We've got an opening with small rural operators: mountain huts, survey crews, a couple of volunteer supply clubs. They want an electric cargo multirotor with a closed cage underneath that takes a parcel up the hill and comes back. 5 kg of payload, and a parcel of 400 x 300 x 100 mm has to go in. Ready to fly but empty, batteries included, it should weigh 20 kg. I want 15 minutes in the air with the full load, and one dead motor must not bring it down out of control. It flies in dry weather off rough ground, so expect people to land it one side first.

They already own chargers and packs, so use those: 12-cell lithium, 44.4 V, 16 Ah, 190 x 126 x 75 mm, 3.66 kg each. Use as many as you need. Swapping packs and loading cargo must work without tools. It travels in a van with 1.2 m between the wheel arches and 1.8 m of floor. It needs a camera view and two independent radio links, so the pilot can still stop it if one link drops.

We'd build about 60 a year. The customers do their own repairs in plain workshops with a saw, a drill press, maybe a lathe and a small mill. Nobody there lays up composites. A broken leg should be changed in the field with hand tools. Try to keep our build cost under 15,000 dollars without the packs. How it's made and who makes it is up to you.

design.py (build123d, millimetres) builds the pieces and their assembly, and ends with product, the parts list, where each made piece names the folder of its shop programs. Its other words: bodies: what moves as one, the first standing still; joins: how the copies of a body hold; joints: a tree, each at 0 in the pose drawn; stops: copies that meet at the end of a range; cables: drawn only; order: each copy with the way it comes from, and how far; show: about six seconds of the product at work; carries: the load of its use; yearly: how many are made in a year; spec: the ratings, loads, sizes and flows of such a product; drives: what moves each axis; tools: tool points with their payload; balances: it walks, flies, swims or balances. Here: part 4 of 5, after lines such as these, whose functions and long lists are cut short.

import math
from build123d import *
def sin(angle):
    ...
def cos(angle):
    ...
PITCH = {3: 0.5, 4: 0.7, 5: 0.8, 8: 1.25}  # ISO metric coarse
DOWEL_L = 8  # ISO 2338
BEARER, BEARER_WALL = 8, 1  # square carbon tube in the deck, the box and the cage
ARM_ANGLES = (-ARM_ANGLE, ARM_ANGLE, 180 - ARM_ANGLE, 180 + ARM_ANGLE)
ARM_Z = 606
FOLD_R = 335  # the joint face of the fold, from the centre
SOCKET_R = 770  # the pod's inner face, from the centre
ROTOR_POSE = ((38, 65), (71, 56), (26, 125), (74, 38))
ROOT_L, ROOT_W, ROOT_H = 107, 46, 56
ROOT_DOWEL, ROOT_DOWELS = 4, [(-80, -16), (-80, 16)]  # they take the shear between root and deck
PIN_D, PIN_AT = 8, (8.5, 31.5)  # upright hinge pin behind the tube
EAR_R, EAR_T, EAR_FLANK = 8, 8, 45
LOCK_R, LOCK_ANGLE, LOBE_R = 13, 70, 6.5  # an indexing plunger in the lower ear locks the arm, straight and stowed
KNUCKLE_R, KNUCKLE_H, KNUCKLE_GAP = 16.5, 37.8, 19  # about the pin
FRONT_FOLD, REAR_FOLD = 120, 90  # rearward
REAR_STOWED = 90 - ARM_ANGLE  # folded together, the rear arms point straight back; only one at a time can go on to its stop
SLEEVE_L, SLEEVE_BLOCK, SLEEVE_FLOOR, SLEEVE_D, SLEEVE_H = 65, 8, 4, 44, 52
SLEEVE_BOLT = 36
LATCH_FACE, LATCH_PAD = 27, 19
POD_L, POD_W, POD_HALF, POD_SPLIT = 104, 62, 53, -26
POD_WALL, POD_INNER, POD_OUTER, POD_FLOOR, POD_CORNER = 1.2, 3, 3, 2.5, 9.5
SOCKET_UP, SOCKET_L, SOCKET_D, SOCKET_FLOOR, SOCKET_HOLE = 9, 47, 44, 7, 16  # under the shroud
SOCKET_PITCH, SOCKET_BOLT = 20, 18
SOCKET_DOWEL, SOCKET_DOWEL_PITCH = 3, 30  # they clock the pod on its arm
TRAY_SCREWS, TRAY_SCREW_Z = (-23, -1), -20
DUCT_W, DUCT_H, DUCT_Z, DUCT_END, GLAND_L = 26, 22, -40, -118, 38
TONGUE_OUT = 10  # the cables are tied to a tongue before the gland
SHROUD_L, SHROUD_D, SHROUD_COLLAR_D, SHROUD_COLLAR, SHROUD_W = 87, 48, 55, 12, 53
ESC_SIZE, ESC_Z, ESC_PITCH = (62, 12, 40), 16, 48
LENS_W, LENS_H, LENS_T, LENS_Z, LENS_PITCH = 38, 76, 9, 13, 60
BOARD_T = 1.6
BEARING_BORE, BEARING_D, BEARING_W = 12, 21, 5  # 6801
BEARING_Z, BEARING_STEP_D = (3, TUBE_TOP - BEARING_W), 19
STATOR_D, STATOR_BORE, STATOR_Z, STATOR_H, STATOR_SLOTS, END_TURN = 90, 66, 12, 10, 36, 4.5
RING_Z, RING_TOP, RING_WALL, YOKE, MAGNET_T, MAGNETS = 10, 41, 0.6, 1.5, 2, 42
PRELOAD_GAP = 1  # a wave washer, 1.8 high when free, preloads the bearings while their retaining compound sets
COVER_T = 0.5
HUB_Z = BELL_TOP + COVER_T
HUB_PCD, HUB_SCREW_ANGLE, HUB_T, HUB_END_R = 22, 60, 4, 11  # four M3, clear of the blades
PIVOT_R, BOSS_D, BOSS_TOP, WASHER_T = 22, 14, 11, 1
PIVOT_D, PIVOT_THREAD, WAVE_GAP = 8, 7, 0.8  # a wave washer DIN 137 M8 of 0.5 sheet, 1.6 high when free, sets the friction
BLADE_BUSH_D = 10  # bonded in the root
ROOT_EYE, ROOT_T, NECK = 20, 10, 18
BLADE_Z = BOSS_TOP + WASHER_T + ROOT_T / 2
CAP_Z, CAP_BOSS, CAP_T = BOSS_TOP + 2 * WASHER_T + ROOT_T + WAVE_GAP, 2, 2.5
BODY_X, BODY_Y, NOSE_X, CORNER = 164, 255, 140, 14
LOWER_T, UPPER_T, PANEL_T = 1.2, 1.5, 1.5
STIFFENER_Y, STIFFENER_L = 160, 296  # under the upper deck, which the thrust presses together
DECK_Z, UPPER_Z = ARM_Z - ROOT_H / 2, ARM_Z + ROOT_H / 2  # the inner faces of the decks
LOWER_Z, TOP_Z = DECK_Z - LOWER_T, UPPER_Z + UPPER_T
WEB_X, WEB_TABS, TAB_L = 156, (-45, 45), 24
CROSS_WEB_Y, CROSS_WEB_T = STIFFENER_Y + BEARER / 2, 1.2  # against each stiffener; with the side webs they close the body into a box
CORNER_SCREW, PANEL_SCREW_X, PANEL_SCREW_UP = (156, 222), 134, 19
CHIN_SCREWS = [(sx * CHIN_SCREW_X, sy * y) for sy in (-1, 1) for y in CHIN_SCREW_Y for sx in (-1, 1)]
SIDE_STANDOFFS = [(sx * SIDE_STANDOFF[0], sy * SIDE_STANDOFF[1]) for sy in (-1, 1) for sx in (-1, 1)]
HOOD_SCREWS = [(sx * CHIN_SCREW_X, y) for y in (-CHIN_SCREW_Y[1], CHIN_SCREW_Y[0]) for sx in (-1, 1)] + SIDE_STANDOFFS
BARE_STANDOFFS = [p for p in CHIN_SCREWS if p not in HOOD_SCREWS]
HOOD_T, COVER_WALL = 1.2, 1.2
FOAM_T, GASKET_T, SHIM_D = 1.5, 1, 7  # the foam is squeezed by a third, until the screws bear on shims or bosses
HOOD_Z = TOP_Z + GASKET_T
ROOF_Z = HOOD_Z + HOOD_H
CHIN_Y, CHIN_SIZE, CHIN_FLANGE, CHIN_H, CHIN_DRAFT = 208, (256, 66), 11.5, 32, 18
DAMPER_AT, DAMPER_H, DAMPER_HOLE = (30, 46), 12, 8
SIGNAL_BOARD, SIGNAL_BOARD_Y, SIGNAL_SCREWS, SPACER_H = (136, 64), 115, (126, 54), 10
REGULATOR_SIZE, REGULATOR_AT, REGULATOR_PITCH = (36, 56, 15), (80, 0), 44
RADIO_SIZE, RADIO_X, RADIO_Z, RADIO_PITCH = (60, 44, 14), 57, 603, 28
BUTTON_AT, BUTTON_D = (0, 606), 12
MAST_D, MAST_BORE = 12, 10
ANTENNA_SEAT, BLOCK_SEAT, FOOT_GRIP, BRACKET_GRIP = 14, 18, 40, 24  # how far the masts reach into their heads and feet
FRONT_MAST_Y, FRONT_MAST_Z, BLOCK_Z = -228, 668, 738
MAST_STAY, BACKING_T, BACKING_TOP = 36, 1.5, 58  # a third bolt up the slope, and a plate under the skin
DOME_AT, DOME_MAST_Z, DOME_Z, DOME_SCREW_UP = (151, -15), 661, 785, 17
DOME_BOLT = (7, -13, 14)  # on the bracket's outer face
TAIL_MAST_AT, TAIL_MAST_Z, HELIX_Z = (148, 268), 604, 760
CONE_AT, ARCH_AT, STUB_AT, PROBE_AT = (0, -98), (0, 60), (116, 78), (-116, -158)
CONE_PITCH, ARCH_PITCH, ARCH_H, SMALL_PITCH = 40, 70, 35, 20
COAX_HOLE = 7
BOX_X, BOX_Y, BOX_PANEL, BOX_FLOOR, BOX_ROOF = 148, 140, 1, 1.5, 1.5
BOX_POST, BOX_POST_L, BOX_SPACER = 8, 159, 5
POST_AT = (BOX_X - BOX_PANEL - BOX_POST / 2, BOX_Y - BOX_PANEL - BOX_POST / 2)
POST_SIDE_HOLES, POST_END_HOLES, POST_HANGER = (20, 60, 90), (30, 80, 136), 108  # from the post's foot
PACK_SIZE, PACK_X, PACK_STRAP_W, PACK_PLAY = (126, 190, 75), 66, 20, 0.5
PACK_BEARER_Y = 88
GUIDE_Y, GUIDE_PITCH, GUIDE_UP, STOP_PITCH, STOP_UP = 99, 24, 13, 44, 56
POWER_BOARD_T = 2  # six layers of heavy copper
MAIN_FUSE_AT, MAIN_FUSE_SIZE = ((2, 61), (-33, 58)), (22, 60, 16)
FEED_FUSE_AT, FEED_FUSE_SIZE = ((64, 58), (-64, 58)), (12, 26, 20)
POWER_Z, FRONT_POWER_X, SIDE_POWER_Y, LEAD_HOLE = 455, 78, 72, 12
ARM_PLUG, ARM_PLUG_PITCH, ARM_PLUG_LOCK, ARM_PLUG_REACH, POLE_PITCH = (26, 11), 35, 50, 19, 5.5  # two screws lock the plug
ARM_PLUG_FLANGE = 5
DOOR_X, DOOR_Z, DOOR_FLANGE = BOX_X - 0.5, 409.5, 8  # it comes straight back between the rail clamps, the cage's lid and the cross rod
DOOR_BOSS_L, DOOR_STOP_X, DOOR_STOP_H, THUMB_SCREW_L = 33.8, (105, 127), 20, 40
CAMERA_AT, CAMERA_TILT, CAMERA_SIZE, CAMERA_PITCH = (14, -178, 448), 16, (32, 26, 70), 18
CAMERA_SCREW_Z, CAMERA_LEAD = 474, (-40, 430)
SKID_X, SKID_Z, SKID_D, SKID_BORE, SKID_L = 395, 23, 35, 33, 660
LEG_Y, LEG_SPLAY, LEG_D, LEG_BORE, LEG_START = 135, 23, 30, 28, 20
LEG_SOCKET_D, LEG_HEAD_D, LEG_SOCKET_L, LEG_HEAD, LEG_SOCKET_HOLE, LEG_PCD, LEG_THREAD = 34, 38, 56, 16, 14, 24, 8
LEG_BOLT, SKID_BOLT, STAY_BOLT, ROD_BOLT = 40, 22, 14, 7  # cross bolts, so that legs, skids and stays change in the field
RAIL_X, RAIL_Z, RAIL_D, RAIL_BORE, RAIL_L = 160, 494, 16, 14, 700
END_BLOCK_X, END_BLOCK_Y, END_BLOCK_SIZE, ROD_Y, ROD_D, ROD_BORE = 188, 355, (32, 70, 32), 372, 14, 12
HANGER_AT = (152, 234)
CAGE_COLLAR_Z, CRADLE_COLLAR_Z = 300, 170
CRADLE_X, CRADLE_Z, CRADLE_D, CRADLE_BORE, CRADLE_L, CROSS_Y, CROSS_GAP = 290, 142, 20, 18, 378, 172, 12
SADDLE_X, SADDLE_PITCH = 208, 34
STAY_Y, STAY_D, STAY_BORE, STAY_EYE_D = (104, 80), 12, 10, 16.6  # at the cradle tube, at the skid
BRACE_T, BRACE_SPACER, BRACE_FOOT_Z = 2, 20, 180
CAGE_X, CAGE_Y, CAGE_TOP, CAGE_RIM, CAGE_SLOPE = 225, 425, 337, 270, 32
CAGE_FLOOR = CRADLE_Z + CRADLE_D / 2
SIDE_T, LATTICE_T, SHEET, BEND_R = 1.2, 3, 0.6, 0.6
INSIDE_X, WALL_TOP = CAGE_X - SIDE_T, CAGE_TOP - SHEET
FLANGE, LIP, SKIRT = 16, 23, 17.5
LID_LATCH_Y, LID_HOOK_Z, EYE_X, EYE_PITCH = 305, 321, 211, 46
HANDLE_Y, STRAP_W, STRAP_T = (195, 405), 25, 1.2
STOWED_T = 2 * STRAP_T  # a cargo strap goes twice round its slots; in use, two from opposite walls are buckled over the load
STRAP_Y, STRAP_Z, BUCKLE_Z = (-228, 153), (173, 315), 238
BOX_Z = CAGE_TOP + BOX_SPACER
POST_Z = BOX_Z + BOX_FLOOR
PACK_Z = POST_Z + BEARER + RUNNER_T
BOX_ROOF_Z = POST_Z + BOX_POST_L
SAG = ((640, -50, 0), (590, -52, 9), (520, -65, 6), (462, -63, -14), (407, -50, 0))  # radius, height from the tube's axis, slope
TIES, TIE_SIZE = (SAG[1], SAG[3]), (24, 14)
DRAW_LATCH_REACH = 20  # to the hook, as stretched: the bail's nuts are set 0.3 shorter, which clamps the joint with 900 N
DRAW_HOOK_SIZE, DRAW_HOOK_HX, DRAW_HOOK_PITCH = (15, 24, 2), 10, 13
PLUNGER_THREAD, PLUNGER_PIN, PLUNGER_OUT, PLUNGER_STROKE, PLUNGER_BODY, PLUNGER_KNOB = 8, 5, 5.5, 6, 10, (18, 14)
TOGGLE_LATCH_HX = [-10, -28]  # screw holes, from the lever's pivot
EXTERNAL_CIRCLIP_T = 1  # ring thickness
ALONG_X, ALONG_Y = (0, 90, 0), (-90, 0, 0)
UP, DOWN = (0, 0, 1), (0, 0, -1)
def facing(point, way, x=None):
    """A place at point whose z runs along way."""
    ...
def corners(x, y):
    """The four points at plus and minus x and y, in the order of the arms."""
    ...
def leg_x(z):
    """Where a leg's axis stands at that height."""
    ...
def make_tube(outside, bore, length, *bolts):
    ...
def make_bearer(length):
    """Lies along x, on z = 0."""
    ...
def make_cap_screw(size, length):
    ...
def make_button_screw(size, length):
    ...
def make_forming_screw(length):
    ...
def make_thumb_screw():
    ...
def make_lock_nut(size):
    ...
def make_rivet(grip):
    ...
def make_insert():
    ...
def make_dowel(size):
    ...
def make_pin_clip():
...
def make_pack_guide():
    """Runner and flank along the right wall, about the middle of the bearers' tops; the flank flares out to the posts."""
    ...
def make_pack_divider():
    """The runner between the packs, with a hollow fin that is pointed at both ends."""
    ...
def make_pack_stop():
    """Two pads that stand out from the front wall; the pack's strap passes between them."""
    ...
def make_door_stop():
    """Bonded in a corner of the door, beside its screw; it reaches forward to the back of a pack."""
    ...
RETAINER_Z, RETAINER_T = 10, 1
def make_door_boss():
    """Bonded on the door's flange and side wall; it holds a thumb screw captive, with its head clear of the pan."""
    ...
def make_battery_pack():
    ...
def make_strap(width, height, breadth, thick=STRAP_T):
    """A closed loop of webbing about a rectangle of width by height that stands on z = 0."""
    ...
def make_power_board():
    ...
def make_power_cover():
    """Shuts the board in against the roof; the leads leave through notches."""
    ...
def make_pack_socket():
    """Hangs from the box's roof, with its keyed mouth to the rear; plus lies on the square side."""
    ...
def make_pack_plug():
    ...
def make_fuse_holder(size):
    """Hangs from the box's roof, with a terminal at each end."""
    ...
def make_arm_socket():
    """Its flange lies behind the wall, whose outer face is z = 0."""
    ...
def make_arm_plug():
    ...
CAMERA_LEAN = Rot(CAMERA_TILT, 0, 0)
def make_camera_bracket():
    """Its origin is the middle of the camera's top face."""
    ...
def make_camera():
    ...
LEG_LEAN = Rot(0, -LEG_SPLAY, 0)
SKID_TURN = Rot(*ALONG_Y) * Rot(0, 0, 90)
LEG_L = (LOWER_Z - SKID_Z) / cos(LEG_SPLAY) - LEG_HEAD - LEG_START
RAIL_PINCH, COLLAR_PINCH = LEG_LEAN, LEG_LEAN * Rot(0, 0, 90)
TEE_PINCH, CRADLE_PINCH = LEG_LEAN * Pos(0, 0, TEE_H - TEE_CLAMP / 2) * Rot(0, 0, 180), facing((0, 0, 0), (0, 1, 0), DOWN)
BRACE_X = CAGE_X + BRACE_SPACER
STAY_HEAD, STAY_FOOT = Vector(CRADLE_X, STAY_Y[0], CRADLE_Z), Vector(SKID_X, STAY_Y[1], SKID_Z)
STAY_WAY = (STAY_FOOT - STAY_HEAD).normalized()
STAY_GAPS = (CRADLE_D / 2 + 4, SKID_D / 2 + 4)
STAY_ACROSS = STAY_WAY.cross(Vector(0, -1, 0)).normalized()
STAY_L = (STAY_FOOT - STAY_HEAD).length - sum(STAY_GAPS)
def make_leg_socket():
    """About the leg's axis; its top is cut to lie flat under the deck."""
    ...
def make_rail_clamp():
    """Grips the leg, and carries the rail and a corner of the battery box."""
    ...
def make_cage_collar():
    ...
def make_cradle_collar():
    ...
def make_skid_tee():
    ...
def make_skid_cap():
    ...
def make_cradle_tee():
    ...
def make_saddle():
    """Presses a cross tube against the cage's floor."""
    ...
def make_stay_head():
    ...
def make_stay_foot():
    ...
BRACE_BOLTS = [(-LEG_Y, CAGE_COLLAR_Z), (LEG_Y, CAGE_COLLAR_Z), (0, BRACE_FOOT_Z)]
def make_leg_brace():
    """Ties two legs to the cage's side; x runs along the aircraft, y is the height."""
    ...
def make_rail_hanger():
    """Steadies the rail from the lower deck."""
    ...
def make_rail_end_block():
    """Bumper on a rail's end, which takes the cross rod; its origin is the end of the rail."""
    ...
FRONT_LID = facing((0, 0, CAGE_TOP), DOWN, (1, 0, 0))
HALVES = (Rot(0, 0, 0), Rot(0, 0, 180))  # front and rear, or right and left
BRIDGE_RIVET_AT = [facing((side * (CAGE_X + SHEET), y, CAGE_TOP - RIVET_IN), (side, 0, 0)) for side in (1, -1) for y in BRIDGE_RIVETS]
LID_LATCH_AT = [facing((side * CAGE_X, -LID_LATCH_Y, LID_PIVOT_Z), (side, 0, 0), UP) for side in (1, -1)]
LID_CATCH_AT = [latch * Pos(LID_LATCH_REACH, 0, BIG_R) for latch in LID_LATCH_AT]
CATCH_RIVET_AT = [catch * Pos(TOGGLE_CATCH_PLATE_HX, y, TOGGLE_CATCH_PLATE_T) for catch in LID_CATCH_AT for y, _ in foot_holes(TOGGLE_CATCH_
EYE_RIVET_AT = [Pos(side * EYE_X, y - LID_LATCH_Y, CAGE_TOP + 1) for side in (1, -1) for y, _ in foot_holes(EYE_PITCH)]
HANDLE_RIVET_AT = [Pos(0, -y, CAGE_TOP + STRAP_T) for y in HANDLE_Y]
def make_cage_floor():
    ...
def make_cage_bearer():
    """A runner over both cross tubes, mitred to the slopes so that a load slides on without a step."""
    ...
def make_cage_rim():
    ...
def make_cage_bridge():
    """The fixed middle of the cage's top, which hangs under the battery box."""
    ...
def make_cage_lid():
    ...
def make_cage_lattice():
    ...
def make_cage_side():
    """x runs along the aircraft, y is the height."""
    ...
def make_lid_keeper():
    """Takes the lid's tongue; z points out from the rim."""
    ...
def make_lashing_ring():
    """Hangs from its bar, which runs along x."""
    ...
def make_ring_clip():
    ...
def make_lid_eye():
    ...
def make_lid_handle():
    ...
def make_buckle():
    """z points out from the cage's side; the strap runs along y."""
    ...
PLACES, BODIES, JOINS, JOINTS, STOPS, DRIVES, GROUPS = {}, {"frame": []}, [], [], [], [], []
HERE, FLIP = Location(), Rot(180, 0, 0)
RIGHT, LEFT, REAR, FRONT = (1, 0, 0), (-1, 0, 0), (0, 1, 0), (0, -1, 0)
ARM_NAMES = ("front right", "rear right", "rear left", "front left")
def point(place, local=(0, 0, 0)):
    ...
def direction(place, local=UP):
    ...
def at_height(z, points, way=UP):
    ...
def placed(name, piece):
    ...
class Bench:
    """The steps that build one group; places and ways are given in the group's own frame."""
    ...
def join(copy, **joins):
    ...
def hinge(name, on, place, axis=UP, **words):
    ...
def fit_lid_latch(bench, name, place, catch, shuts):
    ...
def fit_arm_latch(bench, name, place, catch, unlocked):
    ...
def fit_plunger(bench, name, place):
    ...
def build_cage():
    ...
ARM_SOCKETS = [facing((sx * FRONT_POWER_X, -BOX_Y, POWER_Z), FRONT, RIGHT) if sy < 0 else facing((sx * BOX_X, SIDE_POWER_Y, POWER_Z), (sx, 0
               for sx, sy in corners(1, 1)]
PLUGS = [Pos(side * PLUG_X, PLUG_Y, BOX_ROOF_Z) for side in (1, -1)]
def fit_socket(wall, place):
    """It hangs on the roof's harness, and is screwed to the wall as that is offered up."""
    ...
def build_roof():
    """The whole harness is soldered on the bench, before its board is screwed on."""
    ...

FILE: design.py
def build_box():
    box = Bench()
    box.put("Cage bridge", FRONT_LID)
    box.fix("Spacer M4x5", at_height(CAGE_TOP, BOX_POSTS))
    floor = box.put("Box floor", Pos(0, 0, BOX_Z))
    bearers = [box.put("Pack bearer", Pos(0, y, POST_Z), glue=floor) for y in (-PACK_BEARER_Y, PACK_BEARER_Y)]
    box.put("Pack divider", Pos(0, 0, POST_Z + BEARER), glue=bearers)
    box.fix("Box post", at_height(POST_Z, BOX_POSTS))
    box.fix("Button screw M4x16", at_height(WALL_TOP, BOX_POSTS, DOWN))
    box.take("box roof", build_roof())
    box.fix("Button screw M4x8", at_height(BOX_ROOF_Z + BOX_ROOF, BOX_POSTS))
    for side, half in zip((1, -1), HALVES):
        wall, out = Bench(), (side, 0, 0)
        wall.put("Box side", facing((side * (BOX_X - BOX_PANEL / 2) - BOX_PANEL / 2, 0, POST_Z), RIGHT, REAR), glue=floor)
        wall.put("Pack guide", half * Pos(0, 0, POST_Z + BEARER), (-side, 0, 0), 30)
        wall.fix("Forming screw", [facing((side * BOX_X, y, POST_Z + GUIDE_UP), out) for y in GUIDE_SCREWS])
        fit_socket(wall, ARM_SOCKETS[1 if side > 0 else 2])
        box.take("box side", wall, out)
        box.fix("Button screw M3x6", [facing((side * BOX_X, y, POST_Z + z), out) for y in (-POST_AT[1], POST_AT[1]) for z in POST_SIDE_HOLES])
    front = Bench()
    front.put("Box front", facing((0, BOX_PANEL - BOX_Y, POST_Z), FRONT, RIGHT))
    front.fix("Pack stop", [facing((x, BOX_PANEL - BOX_Y, POST_Z + STOP_UP), REAR, RIGHT) for x in (-PACK_X, PACK_X)])
    front.fix("Forming screw", [facing((x, -BOX_Y, POST_Z + STOP_UP), FRONT) for x in STOP_SCREWS])
    for k in (0, 3):
        fit_socket(front, ARM_SOCKETS[k])
    front.fix("Camera grommet", [facing((CAMERA_LEAD[0], -BOX_Y, CAMERA_LEAD[1]), FRONT)])
    camera = Bench(Pos(*CAMERA_AT))
    camera.put("Camera bracket")
    camera.put("Camera", CAMERA_LEAN, direction(CAMERA_LEAN, DOWN))
    camera.fix("Button screw M3x8", [CAMERA_LEAN * place for place in at_height(3, foot_holes(CAMERA_PITCH))])
    front.take("camera", camera, FRONT)
    front.fix("Forming screw", [facing((x, BOX_PANEL - BOX_Y, CAMERA_SCREW_Z), REAR) for x in CAMERA_SCREWS])
    box.take("box front", front, FRONT)
    box.fix("Button screw M3x6", [facing((x, -BOX_Y, POST_Z + z), FRONT) for x in (-POST_AT[0], POST_AT[0]) for z in POST_END_HOLES])
    box.put("Box header", facing((0, BOX_Y - BOX_PANEL, POST_Z), REAR, LEFT), REAR, 30, glue="Box roof-1")
    box.fix("Button screw M3x6", [facing((x, BOX_Y, POST_Z + POST_END_HOLES[-1]), REAR) for x in (-POST_AT[0], POST_AT[0])])
    return box


def fit_landing_gear(craft):
    """Cradle, collars, legs, skids and rails, round the cage and the box."""
    cross_tubes = [craft.put("Cross tube", Location((CROSS_GAP - CRADLE_X, y, CRADLE_Z), ALONG_X), DOWN) for y in (-CROSS_Y, CROSS_Y)]
    for x, y in corners(SADDLE_X, CROSS_Y):
        craft.put("Saddle", Pos(x, y, CAGE_FLOOR), DOWN, glue=cross_tubes[y > 0])
    craft.fix("Forming screw", at_height(CAGE_FLOOR + SHEET, [(x, y + v) for x, y in corners(SADDLE_X, CROSS_Y) for v in (-SADDLE_PITCH / 2, SADDLE_PITCH / 2)]))
    legs_y, fitted, rails = (-LEG_Y, LEG_Y), [], []
    for half, crossing in zip(HALVES, (cross_tubes, cross_tubes[::-1])):
        side, frame = craft.within(half), Bench(half)
        cradle = frame.put("Cradle tube", Location((CRADLE_X, -CRADLE_L / 2, CRADLE_Z), ALONG_Y))
        frame.put("Stay head", Pos(STAY_HEAD), REAR, 120, glue=cradle)
        cradle_collars = [frame.put("Cradle collar", Pos(leg_x(CRADLE_COLLAR_Z), y, CRADLE_COLLAR_Z), (0, y / LEG_Y, 0), 100, glue=cradle) for y in legs_y]
        for y, cross_tube in zip((-CROSS_Y, CROSS_Y), crossing):
            frame.put("Cradle tee", Pos(CRADLE_X, y, CRADLE_Z), (0, y / CROSS_Y, 0), clamp=cradle, glue=cross_tube)
            frame.pinch(Pos(CRADLE_X, y, CRADLE_Z) * CRADLE_PINCH, CRADLE_D)
        side.take("side frame", frame, RIGHT)
        side.fix("Spacer M4x20", [facing((CAGE_X, y, z), RIGHT) for y, z in BRACE_BOLTS])
        side.put("Leg brace", facing((BRACE_X, 0, 0), RIGHT, REAR), RIGHT, 20)
        cage_collars = []
        for y in legs_y:
            collar = Bench(half)
            cage_collars.append(collar.put("Cage collar", Pos(leg_x(CAGE_COLLAR_Z), y, CAGE_COLLAR_Z)))
            collar.put("Insert M4", facing((BRACE_X + BRACE_T, y, CAGE_COLLAR_Z), LEFT), LEFT, 20, press=cage_collars[-1])
            side.take("cage collar", collar, RIGHT)
        side.fix("Cap screw M4x30", [facing((INSIDE_X, y, z), LEFT) for y, z in BRACE_BOLTS[:2]], 40)
        side.bolt(4, 30, [facing((INSIDE_X, *BRACE_BOLTS[2]), LEFT)], BRACE_X + BRACE_T - INSIDE_X)
        fitted.append((side, cradle_collars, cage_collars))
    craft.take("battery box", build_box(), UP, 60)
    craft.fix("Rivet 3x1.8", BRIDGE_RIVET_AT)
    for side, cradle_collars, cage_collars in fitted:
        rail_clamps = [side.put("Rail clamp", Pos(leg_x(RAIL_Z), y, RAIL_Z), RIGHT) for y in legs_y]
        side.fix("Button screw M4x12", [facing((BOX_X + 4, y, POST_Z + POST_HANGER), RIGHT) for y in legs_y])
        up_leg, down_leg = direction(LEG_LEAN), direction(LEG_LEAN, DOWN)
        for y, *collars in zip(legs_y, cradle_collars, cage_collars, rail_clamps):
            foot = Pos(SKID_X, y, SKID_Z)
            leg = side.put("Leg", foot * LEG_LEAN * Pos(0, 0, LEG_START), down_leg, LEG_L, clamp=collars)
            socket = Pos(leg_x(LOWER_Z), y, LOWER_Z) * LEG_LEAN
            side.put("Leg socket", socket, up_leg)
            side.cross_bolt(40, socket * Pos(0, 0, -LEG_BOLT), LEG_SOCKET_D)
            side.put("Skid tee", foot, down_leg, 80, clamp=leg)
            for z, pinch in ((CRADLE_COLLAR_Z, COLLAR_PINCH), (CAGE_COLLAR_Z, COLLAR_PINCH), (RAIL_Z, RAIL_PINCH), (SKID_Z, TEE_PINCH)):
                side.pinch(Pos(leg_x(z), y, z) * pinch, LEG_D)
        stay_top = facing(STAY_HEAD + STAY_WAY * STAY_GAPS[0], STAY_WAY, STAY_ACROSS)
        stay = side.put("Stay", stay_top, tuple(STAY_WAY))
        side.cross_bolt(25, stay_top * Pos(0, 0, STAY_BOLT), STAY_EYE_D)
        side.put("Stay foot", Pos(STAY_FOOT), tuple(STAY_WAY), glue=stay)
        skid = side.put("Skid", Pos(SKID_X, -SKID_L / 2, SKID_Z) * SKID_TURN, FRONT, SKID_L)
        for y in legs_y:
            side.cross_bolt(45, Pos(SKID_X, y + SKID_BOLT, SKID_Z) * SKID_TURN, SKID_D + 4)
        for end in (-1, 1):
            side.put("Skid cap", facing((SKID_X, end * SKID_L / 2, SKID_Z), (0, end, 0)), (0, end, 0), press=skid)
        rails.append(side.put("Rail", Location((RAIL_X, -RAIL_L / 2, RAIL_Z), ALONG_Y), FRONT, RAIL_L, glue=rail_clamps))
        for end in (-1, 1):
            side.put("Rail hanger", Pos(RAIL_X, end * HANGER_AT[1], RAIL_Z), (0, end, 0), 140, glue=rails[-1])
    for half, carrying in zip(HALVES, (rails, rails[::-1])):
        end = Bench(half)
        rod = end.put("Cross rod", Location((-ROD_L / 2, ROD_Y, RAIL_Z), ALONG_X) * Rot(0, 0, 90))
        for turn, rail in zip((HERE, Rot(0, 180, 0)), carrying):
            end.put("Rail end block", Pos(0, RAIL_L / 2, RAIL_Z) * turn * Pos(RAIL_X, 0, 0), direction(turn, RIGHT), glue=[rod, rail])
            end.cross_bolt(25, Pos(point(turn, (ROD_L / 2 - ROD_BOLT, ROD_Y, 0))) * Pos(0, 0, RAIL_Z) * Rot(*ALONG_Y), ROD_D + 4)
        craft.take("rail end", end, direction(half, REAR))


ROD_L = 2 * END_BLOCK_X - END_BLOCK_SIZE[0]
ARMS = [turn * Pos(0, 0, ARM_Z) for turn in ARM_TURNS]
FOLDS = [arm * Pos(FOLD_R, 0, 0) * (FLIP if k > 1 else HERE) for k, arm in enumerate(ARMS)]
BUTTON_IN_TAIL = Pos(BUTTON_AT[0], BUTTON_AT[1] - ARM_Z, 0)
COMPUTER_Z = DECK_Z + DAMPER_H + PANEL_T
SIGNAL_BOARD_Z = DECK_Z + SPACER_H


def fit_dowels(bench, z, out):
    """Driven through a deck into the arm roots, until they are flush."""
    for number, dowel in enumerate(bench.fix("Dowel 4x8", [place * Pos(0, 0, -DOWEL_L) for place in at_height(z, DECK_DOWELS, out)], 20)):
        join(dowel, press=f"Arm root-{number // len(ROOT_DOWELS) + 1}")

def build_lower_deck():
    deck = Bench()
    deck.put("Lower deck", Pos(0, 0, LOWER_Z))
    for fold in FOLDS:
        deck.put("Arm root", fold)
    fit_dowels(deck, LOWER_Z, DOWN)
    deck.fix("Button screw M4x8", at_height(LOWER_Z, DECK_SCREWS, DOWN))
    for half in HALVES:
        deck.put("Right corner post", half * Pos(0, 0, ARM_Z))
        deck.put("Left corner post", half * Pos(0, 0, ARM_Z))
    deck.fix("Forming screw", at_height(LOWER_Z, corners(*CORNER_SCREW), DOWN))
    deck.fix("Forming screw", [Pos(0, 0, ARM_Z) * half * turn * screw for half in HALVES for turn in (HERE, Rot(0, 180, 0)) for screw in CORNER_FACE_SCREWS])
    deck.fix("Standoff", at_height(DECK_Z, CHIN_SCREWS + SIDE_STANDOFFS))
    deck.fix("Chin", at_height(LOWER_Z, [(0, -CHIN_Y), (0, CHIN_Y)], DOWN))
    deck.fix("Button screw M3x10", at_height(LOWER_Z - COVER_WALL, CHIN_SCREWS, DOWN))
    deck.fix("Button screw M3x8", at_height(LOWER_Z, SIDE_STANDOFFS, DOWN))
    deck.fix("Deck grommet", at_height(DECK_Z, DECK_GROMMETS))
    deck.fix("Regulator", at_height(DECK_Z, foot_holes(2 * REGULATOR_AT[0])))
    deck.fix("Button screw M3x6", at_height(LOWER_Z, REGULATOR_SCREWS, DOWN))
    deck.fix("Spacer M3x10", at_height(DECK_Z, SIGNAL_SPACERS))
    deck.put("Signal board", Pos(0, SIGNAL_BOARD_Y, SIGNAL_BOARD_Z))
    deck.bolt(3, 20, at_height(LOWER_Z, SIGNAL_SPACERS, DOWN), LOWER_T + SPACER_H + BOARD_T)
    deck.fix("Damper", at_height(DECK_Z, corners(*DAMPER_AT)))
    computer = Bench()
    computer.put("Computer tray", Pos(0, 0, COMPUTER_Z - PANEL_T))
    computer.put("Flight computer", Pos(0, 0, COMPUTER_Z))
    computer.fix("Button screw M3x6", at_height(COMPUTER_Z - PANEL_T, COMPUTER_HOLES, DOWN))
    deck.take("flight computer", computer)
    return deck


def fit_mast(bench, name, head, at, foot, seat, head_z):
    mast = bench.put(name, Pos(*at, seat), glue=foot)
    bench.put(head, Pos(*at, head_z), glue=mast)


def build_hood():
    hood, inside = Bench(), Pos(0, 0, -HOOD_T) * FLIP
    mounts = [[Pos(0, 0, HOOD_Z) * place * Pos(x, 0, 0) for x, _ in foot_holes(pitch)] for place, pitch in HOOD_MOUNTS]
    cone, arch, stub, probe, _, wall = mounts
    hood.put("Hood", Pos(0, 0, HOOD_Z))
    hood.fix("Hood grommet", [Pos(*ARCH_AT, ROOF_Z)], 10)
    hood.put("Cone antenna", Pos(*CONE_AT, ROOF_Z))  # the feet on the roof are bedded on sealant, which isn't drawn
    hood.put("Stub antenna", Pos(*STUB_AT, ROOF_Z))
    hood.fix("Button screw M3x6", [place * inside for place in cone + stub], 15)
    hoop = hood.put("Antenna arch", Pos(*ARCH_AT, ROOF_Z))
    hood.put("Whip antenna", Pos(*ARCH_AT, ROOF_Z + ARCH_H + 3), glue=hoop)
    post = hood.put("Probe post", Pos(*PROBE_AT, ROOF_Z))
    hood.put("Airspeed probe", Pos(*PROBE_AT, ROOF_Z) * PROBE_IN_POST, direction(PROBE_IN_POST), 90, glue=post)
    hood.fix("Mount pad", [Pos(0, 0, HOOD_Z) * place for place in (HOOD_SLOPE_AT, HOOD_SIDE_AT)], 15)
    bracket = hood.put("Dome bracket", Pos(*DOME_AT, HOOD_Z), RIGHT)
    hood.fix("Forming screw", [place * inside for place in arch + probe + wall] + [Pos(*DOME_AT, HOOD_Z) * facing(DOME_BOLT, RIGHT)], 15)
    fit_mast(hood, "Dome mast", "Dome antenna", DOME_AT, bracket, DOME_MAST_Z, DOME_Z)
    foot = hood.put("Front mast foot", Pos(0, FRONT_MAST_Y, HOOD_Z))
    front = Pos(0, 0, HOOD_Z) * HOOD_SLOPE_AT
    hood.put("Mast backing", front * Pos(0, 0, -HOOD_T - BACKING_T), direction(front, DOWN), 20)
    *sides, stay = [front * Pos(x, y, GASKET_T + 4) for x, y in MAST_BOLTS]
    grip = BACKING_T + HOOD_T + GASKET_T + 4
    hood.bolt(3, 14, [*sides, stay * Pos(0, 0, -grip) * FLIP], grip)  # the bolt behind the mast goes in from inside
    fit_mast(hood, "Front mast", "Block receiver", (0, FRONT_MAST_Y), foot, FRONT_MAST_Z, BLOCK_Z)
    return hood


def fit_body(craft):
    craft.take("lower deck", build_lower_deck())
    craft.fix("Button screw M4x8", at_height(DECK_Z, [(x + u, y + v) for x, y in LEG_TOPS for u, v in LEG_SCREWS]), 70)
    craft.fix("Forming screw", at_height(DECK_Z, corners(*HANGER_AT)), 70)
    upper = Bench()
    deck = upper.put("Upper deck", Pos(0, 0, UPPER_Z))
    for half in HALVES:
        upper.put("Deck stiffener", half * Pos(0, STIFFENER_Y, UPPER_Z - BEARER), DOWN, glue=deck)
        upper.put("Side web", half * facing((WEB_X, 0, ARM_Z), RIGHT, REAR), DOWN, glue=[deck, "Lower deck-1"])
        upper.put("Cross web", half * facing((0, CROSS_WEB_Y, ARM_Z), REAR, LEFT), DOWN, glue=[deck, "Lower deck-1"])
    craft.take("upper deck", upper)
    fit_dowels(craft, TOP_Z, UP)
    craft.fix("Button screw M4x8", at_height(TOP_Z, DECK_SCREWS))
    craft.fix("Forming screw", at_height(TOP_Z, corners(*CORNER_SCREW)))
    craft.fix("Button screw M3x8", at_height(TOP_Z, BARE_STANDOFFS))
    face = facing((0, -BODY_Y, ARM_Z), FRONT, RIGHT)
    nose, tail = Bench(face), Bench(HALVES[1] * face)
    nose.put("Nose panel", Pos(0, 0, -PANEL_T))
    for radio, x in (("Video radio", -RADIO_X), ("Radio", RADIO_X)):
        nose.fix(radio, at_height(-PANEL_T, [(x, RADIO_Z - ARM_Z)], DOWN))
    nose.fix("Button screw M3x6", at_height(0, RADIO_SCREWS))
    craft.take("nose", nose, FRONT, 40)
    craft.fix("Forming screw", [face * place for place in at_height(0, PANEL_SCREWS)])
    tail.put("Tail panel", Pos(0, 0, -PANEL_T))
    tail.fix("Tail grommet", [Pos(*TAIL_COAX, 0)], 10)
    tail.put("Arming button", BUTTON_IN_TAIL, UP, 30)
    tail.put("Button nut", BUTTON_IN_TAIL * Pos(0, 0, -PANEL_T) * FLIP, DOWN, 30)
    craft.take("tail", tail, REAR, 40)
    bracket = craft.put("Tail bracket", Pos(*TAIL_MAST_AT, TAIL_MAST_Z), REAR, 30)
    craft.fix("Forming screw", [tail.frame * Pos(x, y, 2 if x < 0 else 0) for x, y in PANEL_SCREWS])
    fit_mast(craft, "Tail mast", "Helix antenna", TAIL_MAST_AT, bracket, TAIL_MAST_Z, HELIX_Z)
    craft.put("Hood gasket", Pos(0, 0, TOP_Z))
    craft.fix("Shim", at_height(TOP_Z, HOOD_SCREWS), 10)
    craft.take("hood", build_hood())
    craft.fix("Button screw M3x10", at_height(HOOD_Z + HOOD_T, HOOD_SCREWS))


def build_motor(seat, arm, name, turn):
    motor, rotor = Bench(seat, arm), Bench(seat * turn, name)
    base = motor.put("Motor base")
    inner_rings = []
    for z, way in zip(BEARING_Z, (DOWN, UP)):
        outer, inner = motor.copy("Bearing outer ring", Pos(0, 0, z)), motor.copy("Bearing inner ring", Pos(0, 0, z), name)
        motor.step([outer, inner], way, 20)
        join(outer, glue=base)
        inner_rings.append(inner)
    stator = motor.put("Stator", Pos(0, 0, STATOR_Z), glue=base)
    bell = rotor.put("Motor bell")
    rotor.put("Motor shaft", press=bell, glue=inner_rings)
    ring = rotor.put("Magnet ring", Pos(0, 0, RING_Z), DOWN, glue=bell)
    motor.take("rotor", rotor, UP, 60)
    motor.put("Preload washer", Pos(0, 0, BEARING_Z[0] - PRELOAD_GAP), DOWN, 15, name)
    motor.put("Circlip", turn * Pos(0, 0, BEARING_Z[0] - PRELOAD_GAP - EXTERNAL_CIRCLIP_T), DOWN, 15, name)
    hinge(name, arm, seat)
    DRIVES.append({"joint": name, "by": [stator, ring], "rated": 2.4, "peak": 4, "speed": 30240})  # unloaded; 3,800 rpm at full thrust
    return motor


def fit_propeller(craft, frame, rotor, upside_down, clockwise):
    """Built and balanced on the bench, and screwed on through its cap; gives the pivots of its two blades."""
    seat, hub, pivots = craft.within(frame * Pos(0, 0, HUB_Z), rotor), Bench(frame * Pos(0, 0, HUB_Z), rotor), []
    posts = hub.put("Propeller hub")
    for number, half in enumerate(HALVES, 1):
        pivot, name = half * Pos(PIVOT_R, 0, 0), f"{rotor} blade {number}"
        hub.put("Pivot pin", pivot, DOWN, 30, press=posts)
        washer = hub.put("Blade washer", pivot * Pos(0, 0, BOSS_TOP), travel=30)
        blade = hub.put("Clockwise blade" if clockwise else "Anticlockwise blade", pivot * Pos(0, 0, BLADE_Z) * (FLIP if upside_down else HERE), travel=30, body=name)
        hub.put("Blade bush", pivot * Pos(0, 0, BLADE_Z - ROOT_T / 2), travel=30, body=name, glue=blade)
        hub.put("Blade washer", pivot * Pos(0, 0, BLADE_Z + ROOT_T / 2), travel=30)
        hub.put("Wave washer", pivot * Pos(0, 0, CAP_Z - WAVE_GAP), travel=30)
        hinge(name, rotor, hub.frame * pivot, range=[-90, 90], holds_by=[washer, blade])
        STOPS.extend({"joint": name, "at": end, "between": [blade, posts]} for end in (-90, 90))
        pivots.append(name)
    hub.put("Hub cap", Pos(0, 0, CAP_Z), travel=30)
    hub.fix("Button screw M4x8", at_height(CAP_Z + CAP_BOSS + CAP_T, foot_holes(2 * PIVOT_R)), 40)
    seat.put("Cooling cover", Pos(0, 0, -COVER_T), travel=30)
    seat.take("propeller", hub, UP, 30)
    seat.fix("Cap screw M3x10", at_height(HUB_T, HUB_SCREWS), 45)
    return pivots


SOCKETS = [arm * Pos(SOCKET_R, 0, 0) for arm in ARMS]
PODS = [socket * POD_IN_SOCKET for socket in SOCKETS]
MOTOR_SEATS = (Pos(0, 0, POD_HALF), FLIP * Pos(0, 0, POD_HALF))
LIGHT_IN_POD = facing((POD_L / 2, 0, LENS_Z), RIGHT, REAR)
BEHIND = {0: 1, 3: 2}  # the rear arm that folds before each front one
ROTORS = [(f"{name} upper rotor", f"{name} lower rotor") for name in ARM_NAMES]
ROTOR_TURNS = [(Rot(0, 0, upper - angle), Rot(0, 0, angle - lower)) for angle, (upper, lower) in zip(ARM_ANGLES, ROTOR_POSE)]


def build_arm(k, name):
    pod, tray = Bench(PODS[k], name), Bench(PODS[k], name)
    shells = pod.put("Pod"), tray.put("Pod tray")
    for bench, shell, seat, vent in zip((pod, tray), shells, MOTOR_SEATS, (VENTS[1], VENTS[0])):
        bench.put("Lead bush", seat * facing((*vent, -POD_FLOOR), DOWN), direction(seat, DOWN), 90, snap=shell)
    socket = pod.put("Pod socket", POD_IN_SOCKET.inverse(), LEFT, 30)
    for y, z in SOCKET_DOWELS:
        pod.put("Dowel 3x8", facing((POD_INNER - POD_L / 2, y, SOCKET_UP + z), LEFT), LEFT, 60, press=socket)
    pod.fix("Button screw M4x10", [facing((POD_INNER - POD_L / 2, y, SOCKET_UP + z), RIGHT) for y, z in SOCKET_SCREWS], 130)
    for half in HALVES:
        pod.put("Motor controller", half * Pos(0, POD_W / 2 - POD_WALL, ESC_Z), DOWN, 80)
        pod.fix("Button screw M3x6", [half * facing((x, POD_W / 2, ESC_Z), REAR) for x, _ in foot_holes(ESC_PITCH)])
    for bench, seat, rotor, turn in zip((pod, tray), MOTOR_SEATS, ROTORS[k], ROTOR_TURNS[k]):
        bench.take("motor", build_motor(PODS[k] * seat, name, rotor, turn), direction(seat), 30)
        bench.fix("Button screw M4x8", [seat * place for place in at_height(-POD_FLOOR, MOTOR_SCREWS, DOWN)], 90)
    pod.take("tray", tray, DOWN, 40)
    pod.fix("Button screw M3x6", [facing((x, side * POD_W / 2, TRAY_SCREW_Z), (0, side, 0)) for side in (-1, 1) for x in TRAY_SCREWS])
    pod.put("Light board", LIGHT_IN_POD, RIGHT, 20)
    pod.put("Lens gasket", LIGHT_IN_POD, RIGHT, 20)
    pod.put("Lens", LIGHT_IN_POD, RIGHT, 20)
    pod.fix("Button screw M3x12", [LIGHT_IN_POD * Pos(0, y, LENS_T) for y in (-LENS_PITCH / 2, LENS_PITCH / 2)])
    arm, fold = pod.within(ARMS[k], name), pod.within(FOLDS[k], name)
    shroud = arm.put("Cable shroud", Pos(SOCKET_R, 0, 0), LEFT, 110)
    tube = arm.put("Arm tube", Pos(ARM_TUBE_R, 0, 0), LEFT, 100, glue=socket)
    arm.bolt(4, 60, [facing((SOCKET_R - SOCKET_BOLT, SHROUD_W / 2, 0), REAR)], SHROUD_W)
    sleeve = fold.put("Front fold sleeve" if k in BEHIND else "Rear fold sleeve", HERE, LEFT, 80, glue=tube)
    for end in (HERE, FLIP):
        fold.put("Hinge bush", Pos(*PIN_AT, 0) * end * Pos(0, 0, KNUCKLE_H / 2), direction(end), 20, press=sleeve)
    arm.bolt(4, 60, [Pos(FOLD_R + SLEEVE_BOLT, 0, SLEEVE_H / 2)], SLEEVE_H)
    pod.wind("Gland tie", Pos(DUCT_END - TONGUE_OUT / 2, 0, GLAND_LOW) * Rot(0, 0, 90), "tied", tie=shroud)
    arm.wind("Cable hanger", Pos(SAG[-1][0], 0, 0), "tied", tie=tube)
    return arm, sleeve


def fit_arm(craft, k):
    """Gives what is opened and turned before the arm folds."""
    name, root, side = f"{ARM_NAMES[k]} arm", f"Arm root-{k + 1}", -1 if k > 1 else 1
    arm, sleeve = build_arm(k, name)
    craft.take("arm", arm, direction(ARMS[k], RIGHT), 40)
    pin = ARMS[k] * Pos(FOLD_R + PIN_AT[0], side * PIN_AT[1], ROOT_H / 2)
    craft.put("Hinge pin", pin, travel=70)
    craft.put("Pin clip", pin * Pos(0, 0, -ROOT_H - 0.9), direction(pin, LEFT), 15)
    latch = facing((ARM_LATCH_X, -LATCH_FACE, 0), FRONT, LEFT)
    catch_at = FOLDS[k] * latch * Pos(DRAW_LATCH_REACH, 0, 0)
    catch = craft.put("Arm catch plate", catch_at, direction(catch_at), 20)
    craft.fix("Button screw M4x8", [catch_at * Pos(DRAW_HOOK_HX, y, DRAW_HOOK_SIZE[2]) for y, _ in foot_holes(DRAW_HOOK_PITCH)])
    lock_x, lock_y = lock_at()
    plunger = ARMS[k] * facing((FOLD_R + lock_x, side * lock_y, -ROOT_H / 2), DOWN, (cos(LOCK_ANGLE - 90), side * sin(LOCK_ANGLE - 90), 0))
    opened = fit_plunger(craft, f"{name} plunger", plunger)
    opened |= fit_arm_latch(craft.within(FOLDS[k], name), name, latch, catch, opened)
    craft.put("Arm plug", ARM_SOCKETS[k], direction(ARM_SOCKETS[k]), 15)
    craft.fix("Button screw M3x12", [ARM_SOCKETS[k] * Pos(x, y, ARM_PLUG_FLANGE) for x, y in foot_holes(ARM_PLUG_LOCK)], 20)
    for r, z, slope in TIES:
        craft.within(ARMS[k], name).wind("Cable tie", Pos(r, 0, z) * Rot(0, -slope, 0), "tied")
    for lower, (rotor, seat, turn) in enumerate(zip(ROTORS[k], MOTOR_SEATS, ROTOR_TURNS[k])):
        blades = fit_propeller(craft, PODS[k] * seat * turn, rotor, lower, (k + lower) % 2)
        opened |= {rotor: round(90 - turn.orientation.Z), blades[0]: -90, blades[1]: 90}
    ends = [0, FRONT_FOLD if k in BEHIND else REAR_FOLD]
    hinge(name, "frame", FOLDS[k] * Pos(*PIN_AT, 0), range=ends, after=opened, holds_by=[f"Arm latch bail-{k + 1}", catch])
    STOPS.extend({"joint": name, "at": end, "between": [sleeve, root]} for end in ends)
    return opened


def fit_packs(craft):
    """Each strap runs round its pack's nose and is closed just inside the door; opened, its end pulls the pack out."""
    for x in (PACK_X, -PACK_X):
        pack = craft.put("Battery pack", Pos(x, 0, PACK_Z), REAR, 540)
        craft.wind("Pack strap", Pos(x, 0, BOX_Z) * Rot(0, 0, 90), tie=pack)
    door = Bench(facing((0, BOX_Y - BOX_PANEL, DOOR_Z), REAR, LEFT))
    pan = door.put("Battery door")
    for half in HALVES:
        corner = Pos(0, DOOR_SCREW_Y, 0) * half
        door.put("Door stop", corner, DOWN, glue=pan)
        door.put("Door boss", corner, UP, glue=pan)
        door.put("Retaining washer", corner * Pos(POST_AT[0], 0, RETAINER_Z), direction(half, RIGHT), 20)
    craft.take("door", door, REAR, 340)
    door = craft.within(door.frame)
    door.fix("Thumb screw", [place * Pos(0, 0, DOOR_BOSS_L) for place, _ in DOOR_HOLES], 50)
    for plug, socket in zip(PLUGS, ("Pack socket-1", "Pack socket-2")):
        craft.put("Pack plug", plug, [(0, 45, 0), (0, 0, -45), (0, 300, 0)], press=socket)


def fit_lid(craft, half, name):
    lid = Bench(half, name)
    lid.put("Cage lid", FRONT_LID)
    catches = [lid.put("Lid catch plate", place, direction(place), 20) for place in LID_CATCH_AT]
    lid.fix("Lid eye", at_height(CAGE_TOP, [(x, -LID_LATCH_Y) for x in (EYE_X, -EYE_X)]))
    lid.fix("Rivet 3x1.6", CATCH_RIVET_AT + EYE_RIVET_AT)
    lid.put("Lid handle", Pos(0, -sum(HANDLE_Y) / 2, CAGE_TOP))
    lid.fix("Rivet 3x1.8", HANDLE_RIVET_AT)
    cage, opened, aside = craft.within(half), {}, {}
    for number, (place, catch) in enumerate(zip(LID_LATCH_AT, catches), 1):
        opened |= fit_lid_latch(cage, f"{name} latch {number}", place, catch, {name: SKIRT - 2})
        cage.fix("Lock nut M3", [place * Pos(x, 0, -SIDE_T) * FLIP for x in TOGGLE_LATCH_HX], 12)
        aside[BODIES[f"{name} latch {number} bail"][0]] = direction(half * place, (0, 0, 20))
    craft.take("lid", lid, UP, 35)
    craft.steps[-1]["aside"] = aside
    JOINTS.append({"name": name, "type": "slide", "on": "frame", "moves": name, "at": point(half, (0, -LID_LATCH_Y, CAGE_TOP)), "axis": list(UP), "range": [0, SKIRT - 2],
                   "lifts_off": True, "after": opened})


CRAFT = build_cage()
fit_landing_gear(CRAFT)
fit_body(CRAFT)
BEFORE_FOLDING = [fit_arm(CRAFT, k) for k in range(len(ARMS))]
for front_arm, rear_arm in BEHIND.items():
    BEFORE_FOLDING[front_arm].update(BEFORE_FOLDING[rear_arm], **{f"{ARM_NAMES[rear_arm]} arm": REAR_STOWED})
fit_packs(CRAFT)
for lid_half, lid_name in zip(HALVES, ("front lid", "rear lid")):
    fit_lid(CRAFT, lid_half, lid_name)

if __name__ == "__main__":
    assembly = Compound(children=[
        *placed("Motor base", make_motor_base()),  # Motor base
        *placed("Motor bell", make_motor_bell()),  # Motor bell
        *placed("Motor shaft", make_motor_shaft()),  # Motor shaft
        *placed("Cooling cover", make_cooling_cover()),  # Cooling cover
        *placed("Stator", make_stator()),  # Stator
        *placed("Magnet ring", make_magnet_ring()),  # Magnet ring
        *placed("Bearing outer ring", make_bearing_outer_ring()),  # Bearing outer ring
        *placed("Bearing inner ring", make_bearing_inner_ring()),  # Bearing inner ring
        *placed("Circlip", make_external_circlip_ring()),  # Circlip
        *placed("Preload washer", make_tube(14.9, BEARING_BORE + 0.2, PRELOAD_GAP)),  # Preload washer
        *placed("Propeller hub", make_propeller_hub()),  # Propeller hub
        *placed("Pivot pin", make_pivot_pin()),  # Pivot pin
        *placed("Hub cap", make_hub_cap()),  # Hub cap
        *placed("Blade washer", make_tube(BOSS_D, PIVOT_D + 0.2, WASHER_T)),  # Blade washer
        *placed("Blade bush", make_tube(BLADE_BUSH_D, PIVOT_D, ROOT_T)),  # Blade bush
        *placed("Wave washer", make_tube(16, 8.4, 0.5)),  # Wave washer
        *placed("Anticlockwise blade", make_anticlockwise_blade()),  # Anticlockwise blade
        *placed("Clockwise blade", make_clockwise_blade()),  # Clockwise blade
        *placed("Pod", make_pod()),  # Pod
        *placed("Pod tray", make_pod_tray()),  # Pod tray
        *placed("Pod socket", make_pod_socket()),  # Pod socket
        *placed("Cable shroud", make_cable_shroud()),  # Cable shroud
        *placed("Motor controller", make_motor_controller()),  # Motor controller
        *placed("Lead bush", make_lead_bush()),  # Lead bush
        *placed("Light board", make_light_board()),  # Light board
        *placed("Lens", make_lens()),  # Lens
        *placed("Lens gasket", make_lens_gasket()),  # Lens gasket
        *placed("Arm root", make_arm_root()),  # Arm root
        *placed("Front fold sleeve", make_front_fold_sleeve()),  # Front fold sleeve
        *placed("Rear fold sleeve", make_rear_fold_sleeve()),  # Rear fold sleeve
        *placed("Hinge pin", make_hinge_pin()),  # Hinge pin
        *placed("Hinge bush", make_flanged_bush_bush()),  # Hinge bush
        *placed("Pin clip", make_pin_clip()),  # Pin clip
        *placed("Arm tube", make_arm_tube()),  # Arm tube
        *placed("Arm latch base", make_draw_latch_base()),  # Arm latch base
        *placed("Arm latch lever", make_draw_latch_lever()),  # Arm latch lever
        *placed("Arm latch bail", make_draw_latch_bail()),  # Arm latch bail
        *placed("Arm latch pawl", make_draw_latch_pawl()),  # Arm latch pawl
        *placed("Arm catch plate", make_draw_hook()),  # Arm catch plate
        *placed("Plunger body", make_plunger_body()),  # Plunger body
        *placed("Plunger pin", make_plunger_pin()),  # Plunger pin
        *placed("Lid latch base", make_toggle_latch_base()),  # Lid latch base
        *placed("Lid latch lever", make_toggle_latch_lever()),  # Lid latch lever
        *placed("Lid latch bail", make_toggle_latch_bail()),  # Lid latch bail
        *placed("Lid catch plate", make_toggle_catch_plate_plate()),  # Lid catch plate
        *placed("Lower deck", make_lower_deck()),  # Lower deck
        *placed("Upper deck", make_upper_deck()),  # Upper deck
        *placed("Deck stiffener", make_bearer(STIFFENER_L)),  # Deck stiffener
        *placed("Side web", make_side_web()),  # Side web
        *placed("Cross web", make_cross_web()),  # Cross web
        *placed("Nose panel", make_nose_panel()),  # Nose panel
        *placed("Tail panel", make_tail_panel()),  # Tail panel
        *placed("Right corner post", make_right_corner_post()),  # Right corner post
        *placed("Left corner post", make_left_corner_post()),  # Left corner post
        *placed("Standoff", make_standoff()),  # Standoff
        *placed("Hood", make_hood()),  # Hood
        *placed("Chin", make_chin()),  # Chin
        *placed("Hood gasket", make_hood_gasket()),  # Hood gasket
        *placed("Mount pad", make_mount_pad()),  # Mount pad
        *placed("Shim", make_tube(SHIM_D, 3.2, GASKET_T)),  # Shim
        *placed("Computer tray", make_computer_tray()),  # Computer tray
        *placed("Damper", make_damper()),  # Damper
        *placed("Flight computer", make_flight_computer()),  # Flight computer
        *placed("Regulator", make_regulator()),  # Regulator
        *placed("Radio", make_radio()),  # Radio
        *placed("Video radio", make_radio()),  # Video radio
        *placed("Signal board", make_signal_board()),  # Signal board
        *placed("Arming button", make_push_button()),  # Arming button
        *placed("Button nut", make_button_nut()),  # Button nut
        *placed("Cable tie", make_cable_tie()),  # Cable tie

        *placed("Cable hanger", make_cable_hanger()),  # Cable hanger
        *placed("Gland tie", make_strap(GLAND_WIDTH, GLAND_HEIGHT, 4.8)),  # Gland tie
        *placed("Front mast foot", make_front_mast_foot()),  # Front mast foot
        *placed("Mast backing", make_mast_backing()),  # Mast backing
        *placed("Dome bracket", make_dome_bracket()),  # Dome bracket
        *placed("Tail bracket", make_tail_bracket()),  # Tail bracket
        *placed("Antenna arch", make_antenna_arch()),  # Antenna arch
        *placed("Probe post", make_probe_post()),  # Probe post
        *placed("Front mast", make_tube(MAST_D, MAST_BORE, BLOCK_Z + BLOCK_SEAT - FRONT_MAST_Z)),  # Front mast
        *placed("Dome mast", make_tube(MAST_D, MAST_BORE, DOME_Z + ANTENNA_SEAT - DOME_MAST_Z)),  # Dome mast
        *placed("Tail mast", make_tube(MAST_D, MAST_BORE, HELIX_Z + ANTENNA_SEAT - TAIL_MAST_Z)),  # Tail mast
        *placed("Block receiver", make_block_receiver()),  # Block receiver
        *placed("Dome antenna", make_dome_antenna()),  # Dome antenna
        *placed("Helix antenna", make_helix_antenna()),  # Helix antenna
        *placed("Cone antenna", make_cone_antenna()),  # Cone antenna
        *placed("Stub antenna", make_stub_antenna()),  # Stub antenna
        *placed("Whip antenna", make_whip_antenna()),  # Whip antenna
        *placed("Airspeed probe", make_airspeed_probe()),  # Airspeed probe
        *placed("Box post", make_box_post()),  # Box post
        *placed("Box floor", make_box_floor()),  # Box floor
        *placed("Box roof", make_box_roof()),  # Box roof
        *placed("Box side", make_box_side()),  # Box side
        *placed("Box front", make_box_front()),  # Box front
        *placed("Box header", make_box_header()),  # Box header
        *placed("Battery door", make_battery_door()),  # Battery door
        *placed("Door stop", make_door_stop()),  # Door stop
        *placed("Door boss", make_door_boss()),  # Door boss
        *placed("Pack guide", make_pack_guide()),  # Pack guide
        *placed("Pack divider", make_pack_divider()),  # Pack divider
        *placed("Pack stop", make_pack_stop()),  # Pack stop
        *placed("Power board", make_power_board()),  # Power board
        *placed("Power cover", make_power_cover()),  # Power cover
        *placed("Battery pack", make_battery_pack()),  # Battery pack
        *placed("Pack strap", make_strap(PACK_SIZE[1], PACK_Z + PACK_SIZE[2] - BOX_Z, PACK_STRAP_W)),  # Pack strap
        *placed("Pack socket", make_pack_socket()),  # Pack socket
        *placed("Pack plug", make_pack_plug()),  # Pack plug
        *placed("Pack bearer", make_bearer(BOX_INSIDE[0] - 1)),  # Pack bearer
        *placed("Main fuse", make_fuse_holder(MAIN_FUSE_SIZE)),  # Main fuse
        *placed("Feed fuse", make_fuse_holder(FEED_FUSE_SIZE)),  # Feed fuse
        *placed("Arm socket", make_arm_socket()),  # Arm socket
        *placed("Arm plug", make_arm_plug()),  # Arm plug
        *placed("Camera bracket", make_camera_bracket()),  # Camera bracket
        *placed("Camera", make_camera()),  # Camera
        *placed("Leg", make_tube(LEG_D, LEG_BORE, LEG_L, LEG_L + LEG_HEAD - LEG_BOLT)),  # Leg
        *placed("Skid", make_tube(SKID_D, SKID_BORE, SKID_L, SKID_L / 2 + SKID_BOLT - LEG_Y, SKID_L / 2 + SKID_BOLT + LEG_Y)),  # Skid
        *placed("Cradle tube", make_tube(CRADLE_D, CRADLE_BORE, CRADLE_L)),  # Cradle tube
        *placed("Cross tube", make_tube(CRADLE_D, CRADLE_BORE, 2 * (CRADLE_X - CROSS_GAP))),  # Cross tube
        *placed("Stay", make_tube(STAY_D, STAY_BORE, STAY_L, STAY_BOLT)),  # Stay
        *placed("Rail", make_tube(RAIL_D, RAIL_BORE, RAIL_L)),  # Rail
        *placed("Cross rod", make_tube(ROD_D, ROD_BORE, ROD_L, ROD_BOLT, ROD_L - ROD_BOLT)),  # Cross rod
        *placed("Leg socket", make_leg_socket()),  # Leg socket
        *placed("Rail clamp", make_rail_clamp()),  # Rail clamp
        *placed("Cage collar", make_cage_collar()),  # Cage collar
        *placed("Cradle collar", make_cradle_collar()),  # Cradle collar
        *placed("Skid tee", make_skid_tee()),  # Skid tee
        *placed("Cradle tee", make_cradle_tee()),  # Cradle tee
        *placed("Saddle", make_saddle()),  # Saddle
        *placed("Stay head", make_stay_head()),  # Stay head
        *placed("Stay foot", make_stay_foot()),  # Stay foot
        *placed("Rail hanger", make_rail_hanger()),  # Rail hanger
        *placed("Rail end block", make_rail_end_block()),  # Rail end block
        *placed("Skid cap", make_skid_cap()),  # Skid cap
        *placed("Leg brace", make_leg_brace()),  # Leg brace
        *placed("Cage bearer", make_cage_bearer()),  # Cage bearer
        *placed("Cage floor", make_cage_floor()),  # Cage floor
        *placed("Cage rim", make_cage_rim()),  # Cage rim
        *placed("Cage bridge", make_cage_bridge()),  # Cage bridge
        *placed("Cage lid", make_cage_lid()),  # Cage lid
        *placed("Cage side", make_cage_side()),  # Cage side
        *placed("Cage lattice", make_cage_lattice()),  # Cage lattice
        *placed("Lid keeper", make_lid_keeper()),  # Lid keeper
        *placed("Lashing ring", make_lashing_ring()),  # Lashing ring
        *placed("Ring clip", make_ring_clip()),  # Ring clip
        *placed("Lid eye", make_lid_eye()),  # Lid eye
        *placed("Lid handle", make_lid_handle()),  # Lid handle
        *placed("Cargo strap", make_strap(SIDE_T, STRAP_Z[1] - STRAP_Z[0], STRAP_W, STOWED_T)),  # Cargo strap
        *placed("Buckle", make_buckle()),  # Buckle
        *placed("Hood grommet", make_grommet(COAX_HOLE, HOOD_T)),  # Hood grommet
        *placed("Tail grommet", make_grommet(COAX_HOLE, PANEL_T)),  # Tail grommet
        *placed("Camera grommet", make_grommet(LEAD_HOLE, BOX_PANEL)),  # Camera grommet
        *placed("Roof grommet", make_grommet(LEAD_HOLE, BOX_ROOF)),  # Roof grommet
        *placed("Deck grommet", make_grommet(LEAD_HOLE, LOWER_T)),  # Deck grommet
        *placed("Spacer M3x10", make_spacer(3, SPACER_H)),  # Spacer M3x10
        *placed("Spacer M4x5", make_spacer(4, BOX_SPACER)),  # Spacer M4x5
        *placed("Spacer M4x20", make_spacer(4, BRACE_SPACER)),  # Spacer M4x20
        *placed("Thumb screw", make_thumb_screw()),  # Thumb screw
        *placed("Retaining washer", make_tube(8, 4, RETAINER_T)),  # Retaining washer
        *placed("Insert M4", make_insert()),  # Insert M4
        *placed("Dowel 3x8", make_dowel(SOCKET_DOWEL)),  # Dowel 3x8
        *placed("Dowel 4x8", make_dowel(ROOT_DOWEL)),  # Dowel 4x8
        *placed("Forming screw", make_forming_screw(9.5)),  # Forming screw
        *placed("Long forming screw", make_forming_screw(16)),  # Long forming screw
        *placed("Button screw M3x6", make_button_screw(3, 6)),  # Button screw M3x6
        *placed("Button screw M3x8", make_button_screw(3, 8)),  # Button screw M3x8
        *placed("Button screw M3x10", make_button_screw(3, 10)),  # Button screw M3x10
        *placed("Button screw M3x12", make_button_screw(3, 12)),  # Button screw M3x12
        *placed("Button screw M4x8", make_button_screw(4, 8)),  # Button screw M4x8
        *placed("Button screw M4x10", make_button_screw(4, 10)),  # Button screw M4x10
        *placed("Button screw M4x12", make_button_screw(4, 12)),  # Button screw M4x12
        *placed("Button screw M4x16", make_button_screw(4, 16)),  # Button screw M4x16
        *placed("Cap screw M3x10", make_cap_screw(3, 10)),  # Cap screw M3x10
        *placed("Cap screw M3x14", make_cap_screw(3, 14)),  # Cap screw M3x14
        *placed("Cap screw M3x20", make_cap_screw(3, 20)),  # Cap screw M3x20
        *placed("Cap screw M3x25", make_cap_screw(3, 25)),  # Cap screw M3x25
        *placed("Cap screw M3x40", make_cap_screw(3, 40)),  # Cap screw M3x40
        *placed("Cap screw M3x45", make_cap_screw(3, 45)),  # Cap screw M3x45
        *placed("Cap screw M4x30", make_cap_screw(4, 30)),  # Cap screw M4x30
        *placed("Cap screw M4x60", make_cap_screw(4, 60)),  # Cap screw M4x60
        *placed("Lock nut M3", make_lock_nut(3)),  # Lock nut M3
        *placed("Lock nut M4", make_lock_nut(4)),  # Lock nut M4
        *placed("Rivet 3x1.6", make_rivet(1.6)),  # Rivet 3x1.6
        *placed("Rivet 3x1.8", make_rivet(1.8)),  # Rivet 3x1.8
        *placed("Rivet 3x2.6", make_rivet(2.6)),  # Rivet 3x2.6
        *placed("Rivet 3x3.6", make_rivet(3.6)),  # Rivet 3x3.6
    ])

AL6061, AL7075, AL5052, LAMINATE = "aluminium 6061-T6", "aluminium 7075-T6", "aluminium 5052-H32", "phenolic laminate"
ANODISED, COPPER, BLACKENED = "#202022 anodised aluminium", "#6e4026 anodised aluminium", "blackened steel"
BLACK, CARBON, ORANGE, RUBBER, RED = "#1c1c1e plastic", "#262626 plastic", "#d9621e fabric", "black rubber", "red rubber"
ARM_LATCH = "adjustable toggle latch 70 x 32 with U-bolt M4 and sprung safety catch, black steel, 2000 N"
LID_LATCH = "toggle latch 60 x 20, wire bail, zinc steel, 500 N"
PLUNGER = "spring-loaded indexing plunger M8, pin 5, stroke 6, with knob, 8 to 20 N"
PLUNGER_THREADS = [{"male": True, "d": PLUNGER_THREAD, "pitch": PITCH[PLUNGER_THREAD], "from": [0, 0, 0], "to": [0, 0, -EAR_T]}]
D_RING = "D-ring 38 x 4 on its clip, stainless"
MOTOR = "frameless brushless outrunner motor 98 x 31, 36 slots, 42 magnets, 100 rpm a volt, for 12S, 60 V 45 A"
STRAP = "lashing strap 25 x 600 with cam buckle"
SOCKET_THREADS = [{"male": False, "d": 3, "pitch": PITCH[3], "from": [x, 0, -BOX_PANEL], "to": [x, 0, -BOX_PANEL - 6]} for x, _ in ARM_SOCKET_HOLES]
ESC_THREADS = [{"male": False, "d": 3, "pitch": PITCH[3], "from": [x, 0, 0], "to": [x, -6, 0]} for x, _ in foot_holes(ESC_PITCH)]


def made(folder, material, finish, **words):
    return {"folder": folder, "material": material, "finish": finish, **words}


def bought(name, material, finish, grams, **words):
    return {"bought": name, "material": material, "finish": finish, "grams": grams, **words}


def carbon_tube(outside, bore, length, more=""):
    grams = 1.55e-3 * math.pi / 4 * (outside**2 - bore**2) * length
    return bought(f"carbon tube {outside} x {bore}, cut to {length:.0f}{more}", "carbon fibre", CARBON, round(grams, 1))


def bearer(length, more=""):
    grams = 1.55e-3 * (BEARER**2 - (BEARER - 2 * BEARER_WALL) ** 2) * length
    return bought(f"square carbon tube {BEARER} x {BEARER} x {BEARER_WALL}, cut to {length:.0f}{more}", "carbon fibre", CARBON, round(grams, 1))


def tapped(points, way=UP):
    return [{"male": False, "d": 3, "pitch": PITCH[3], "from": [x, y, 0], "to": [x, y, 6 * way[2]]} for x, y in points]


def cable(d, finish, *runs):
    """Each run is a body, a frame and points in it; a point is x, y, z and, where it matters, the cable's heading there."""
    stops = [(body, Vector(point(frame, p[:3])), p[3:] and Vector(direction(frame, p[3]))) for body, frame, *points in runs for p in points]
    through = []
    for n, (body, at, heading) in enumerate(stops):
        before, after = stops[max(n - 1, 0)][1], stops[min(n + 1, len(stops) - 1)][1]
        heading = heading or sum(((b - a).normalized() for a, b in ((before, at), (at, after)) if a != b), Vector())
        through.append([body, [round(v, 1) for v in at], [round(v, 3) for v in heading.normalized()]])
    return {"d": d, "finish": finish, "through": through}


def fixed(*points):
    return ("frame", HERE, *points)


def sag(y, z):
    """One cable of an arm's bundle, inward from the pod."""
    return [(r - z * sin(slope), y, up + z * cos(slope), (-cos(slope), 0, -sin(slope))) for r, up, slope in SAG]


def hub_socket(x, y):
    return (x, SIGNAL_BOARD_Y + y, SIGNAL_BOARD_Z + BOARD_T, DOWN)


def on_power_board(x, y, lead, heading):
    """Where a lead lies on a pad."""
    return (*point(POWER_BOARD_AT, (x, y, POWER_BOARD_T + lead / 2)), heading)
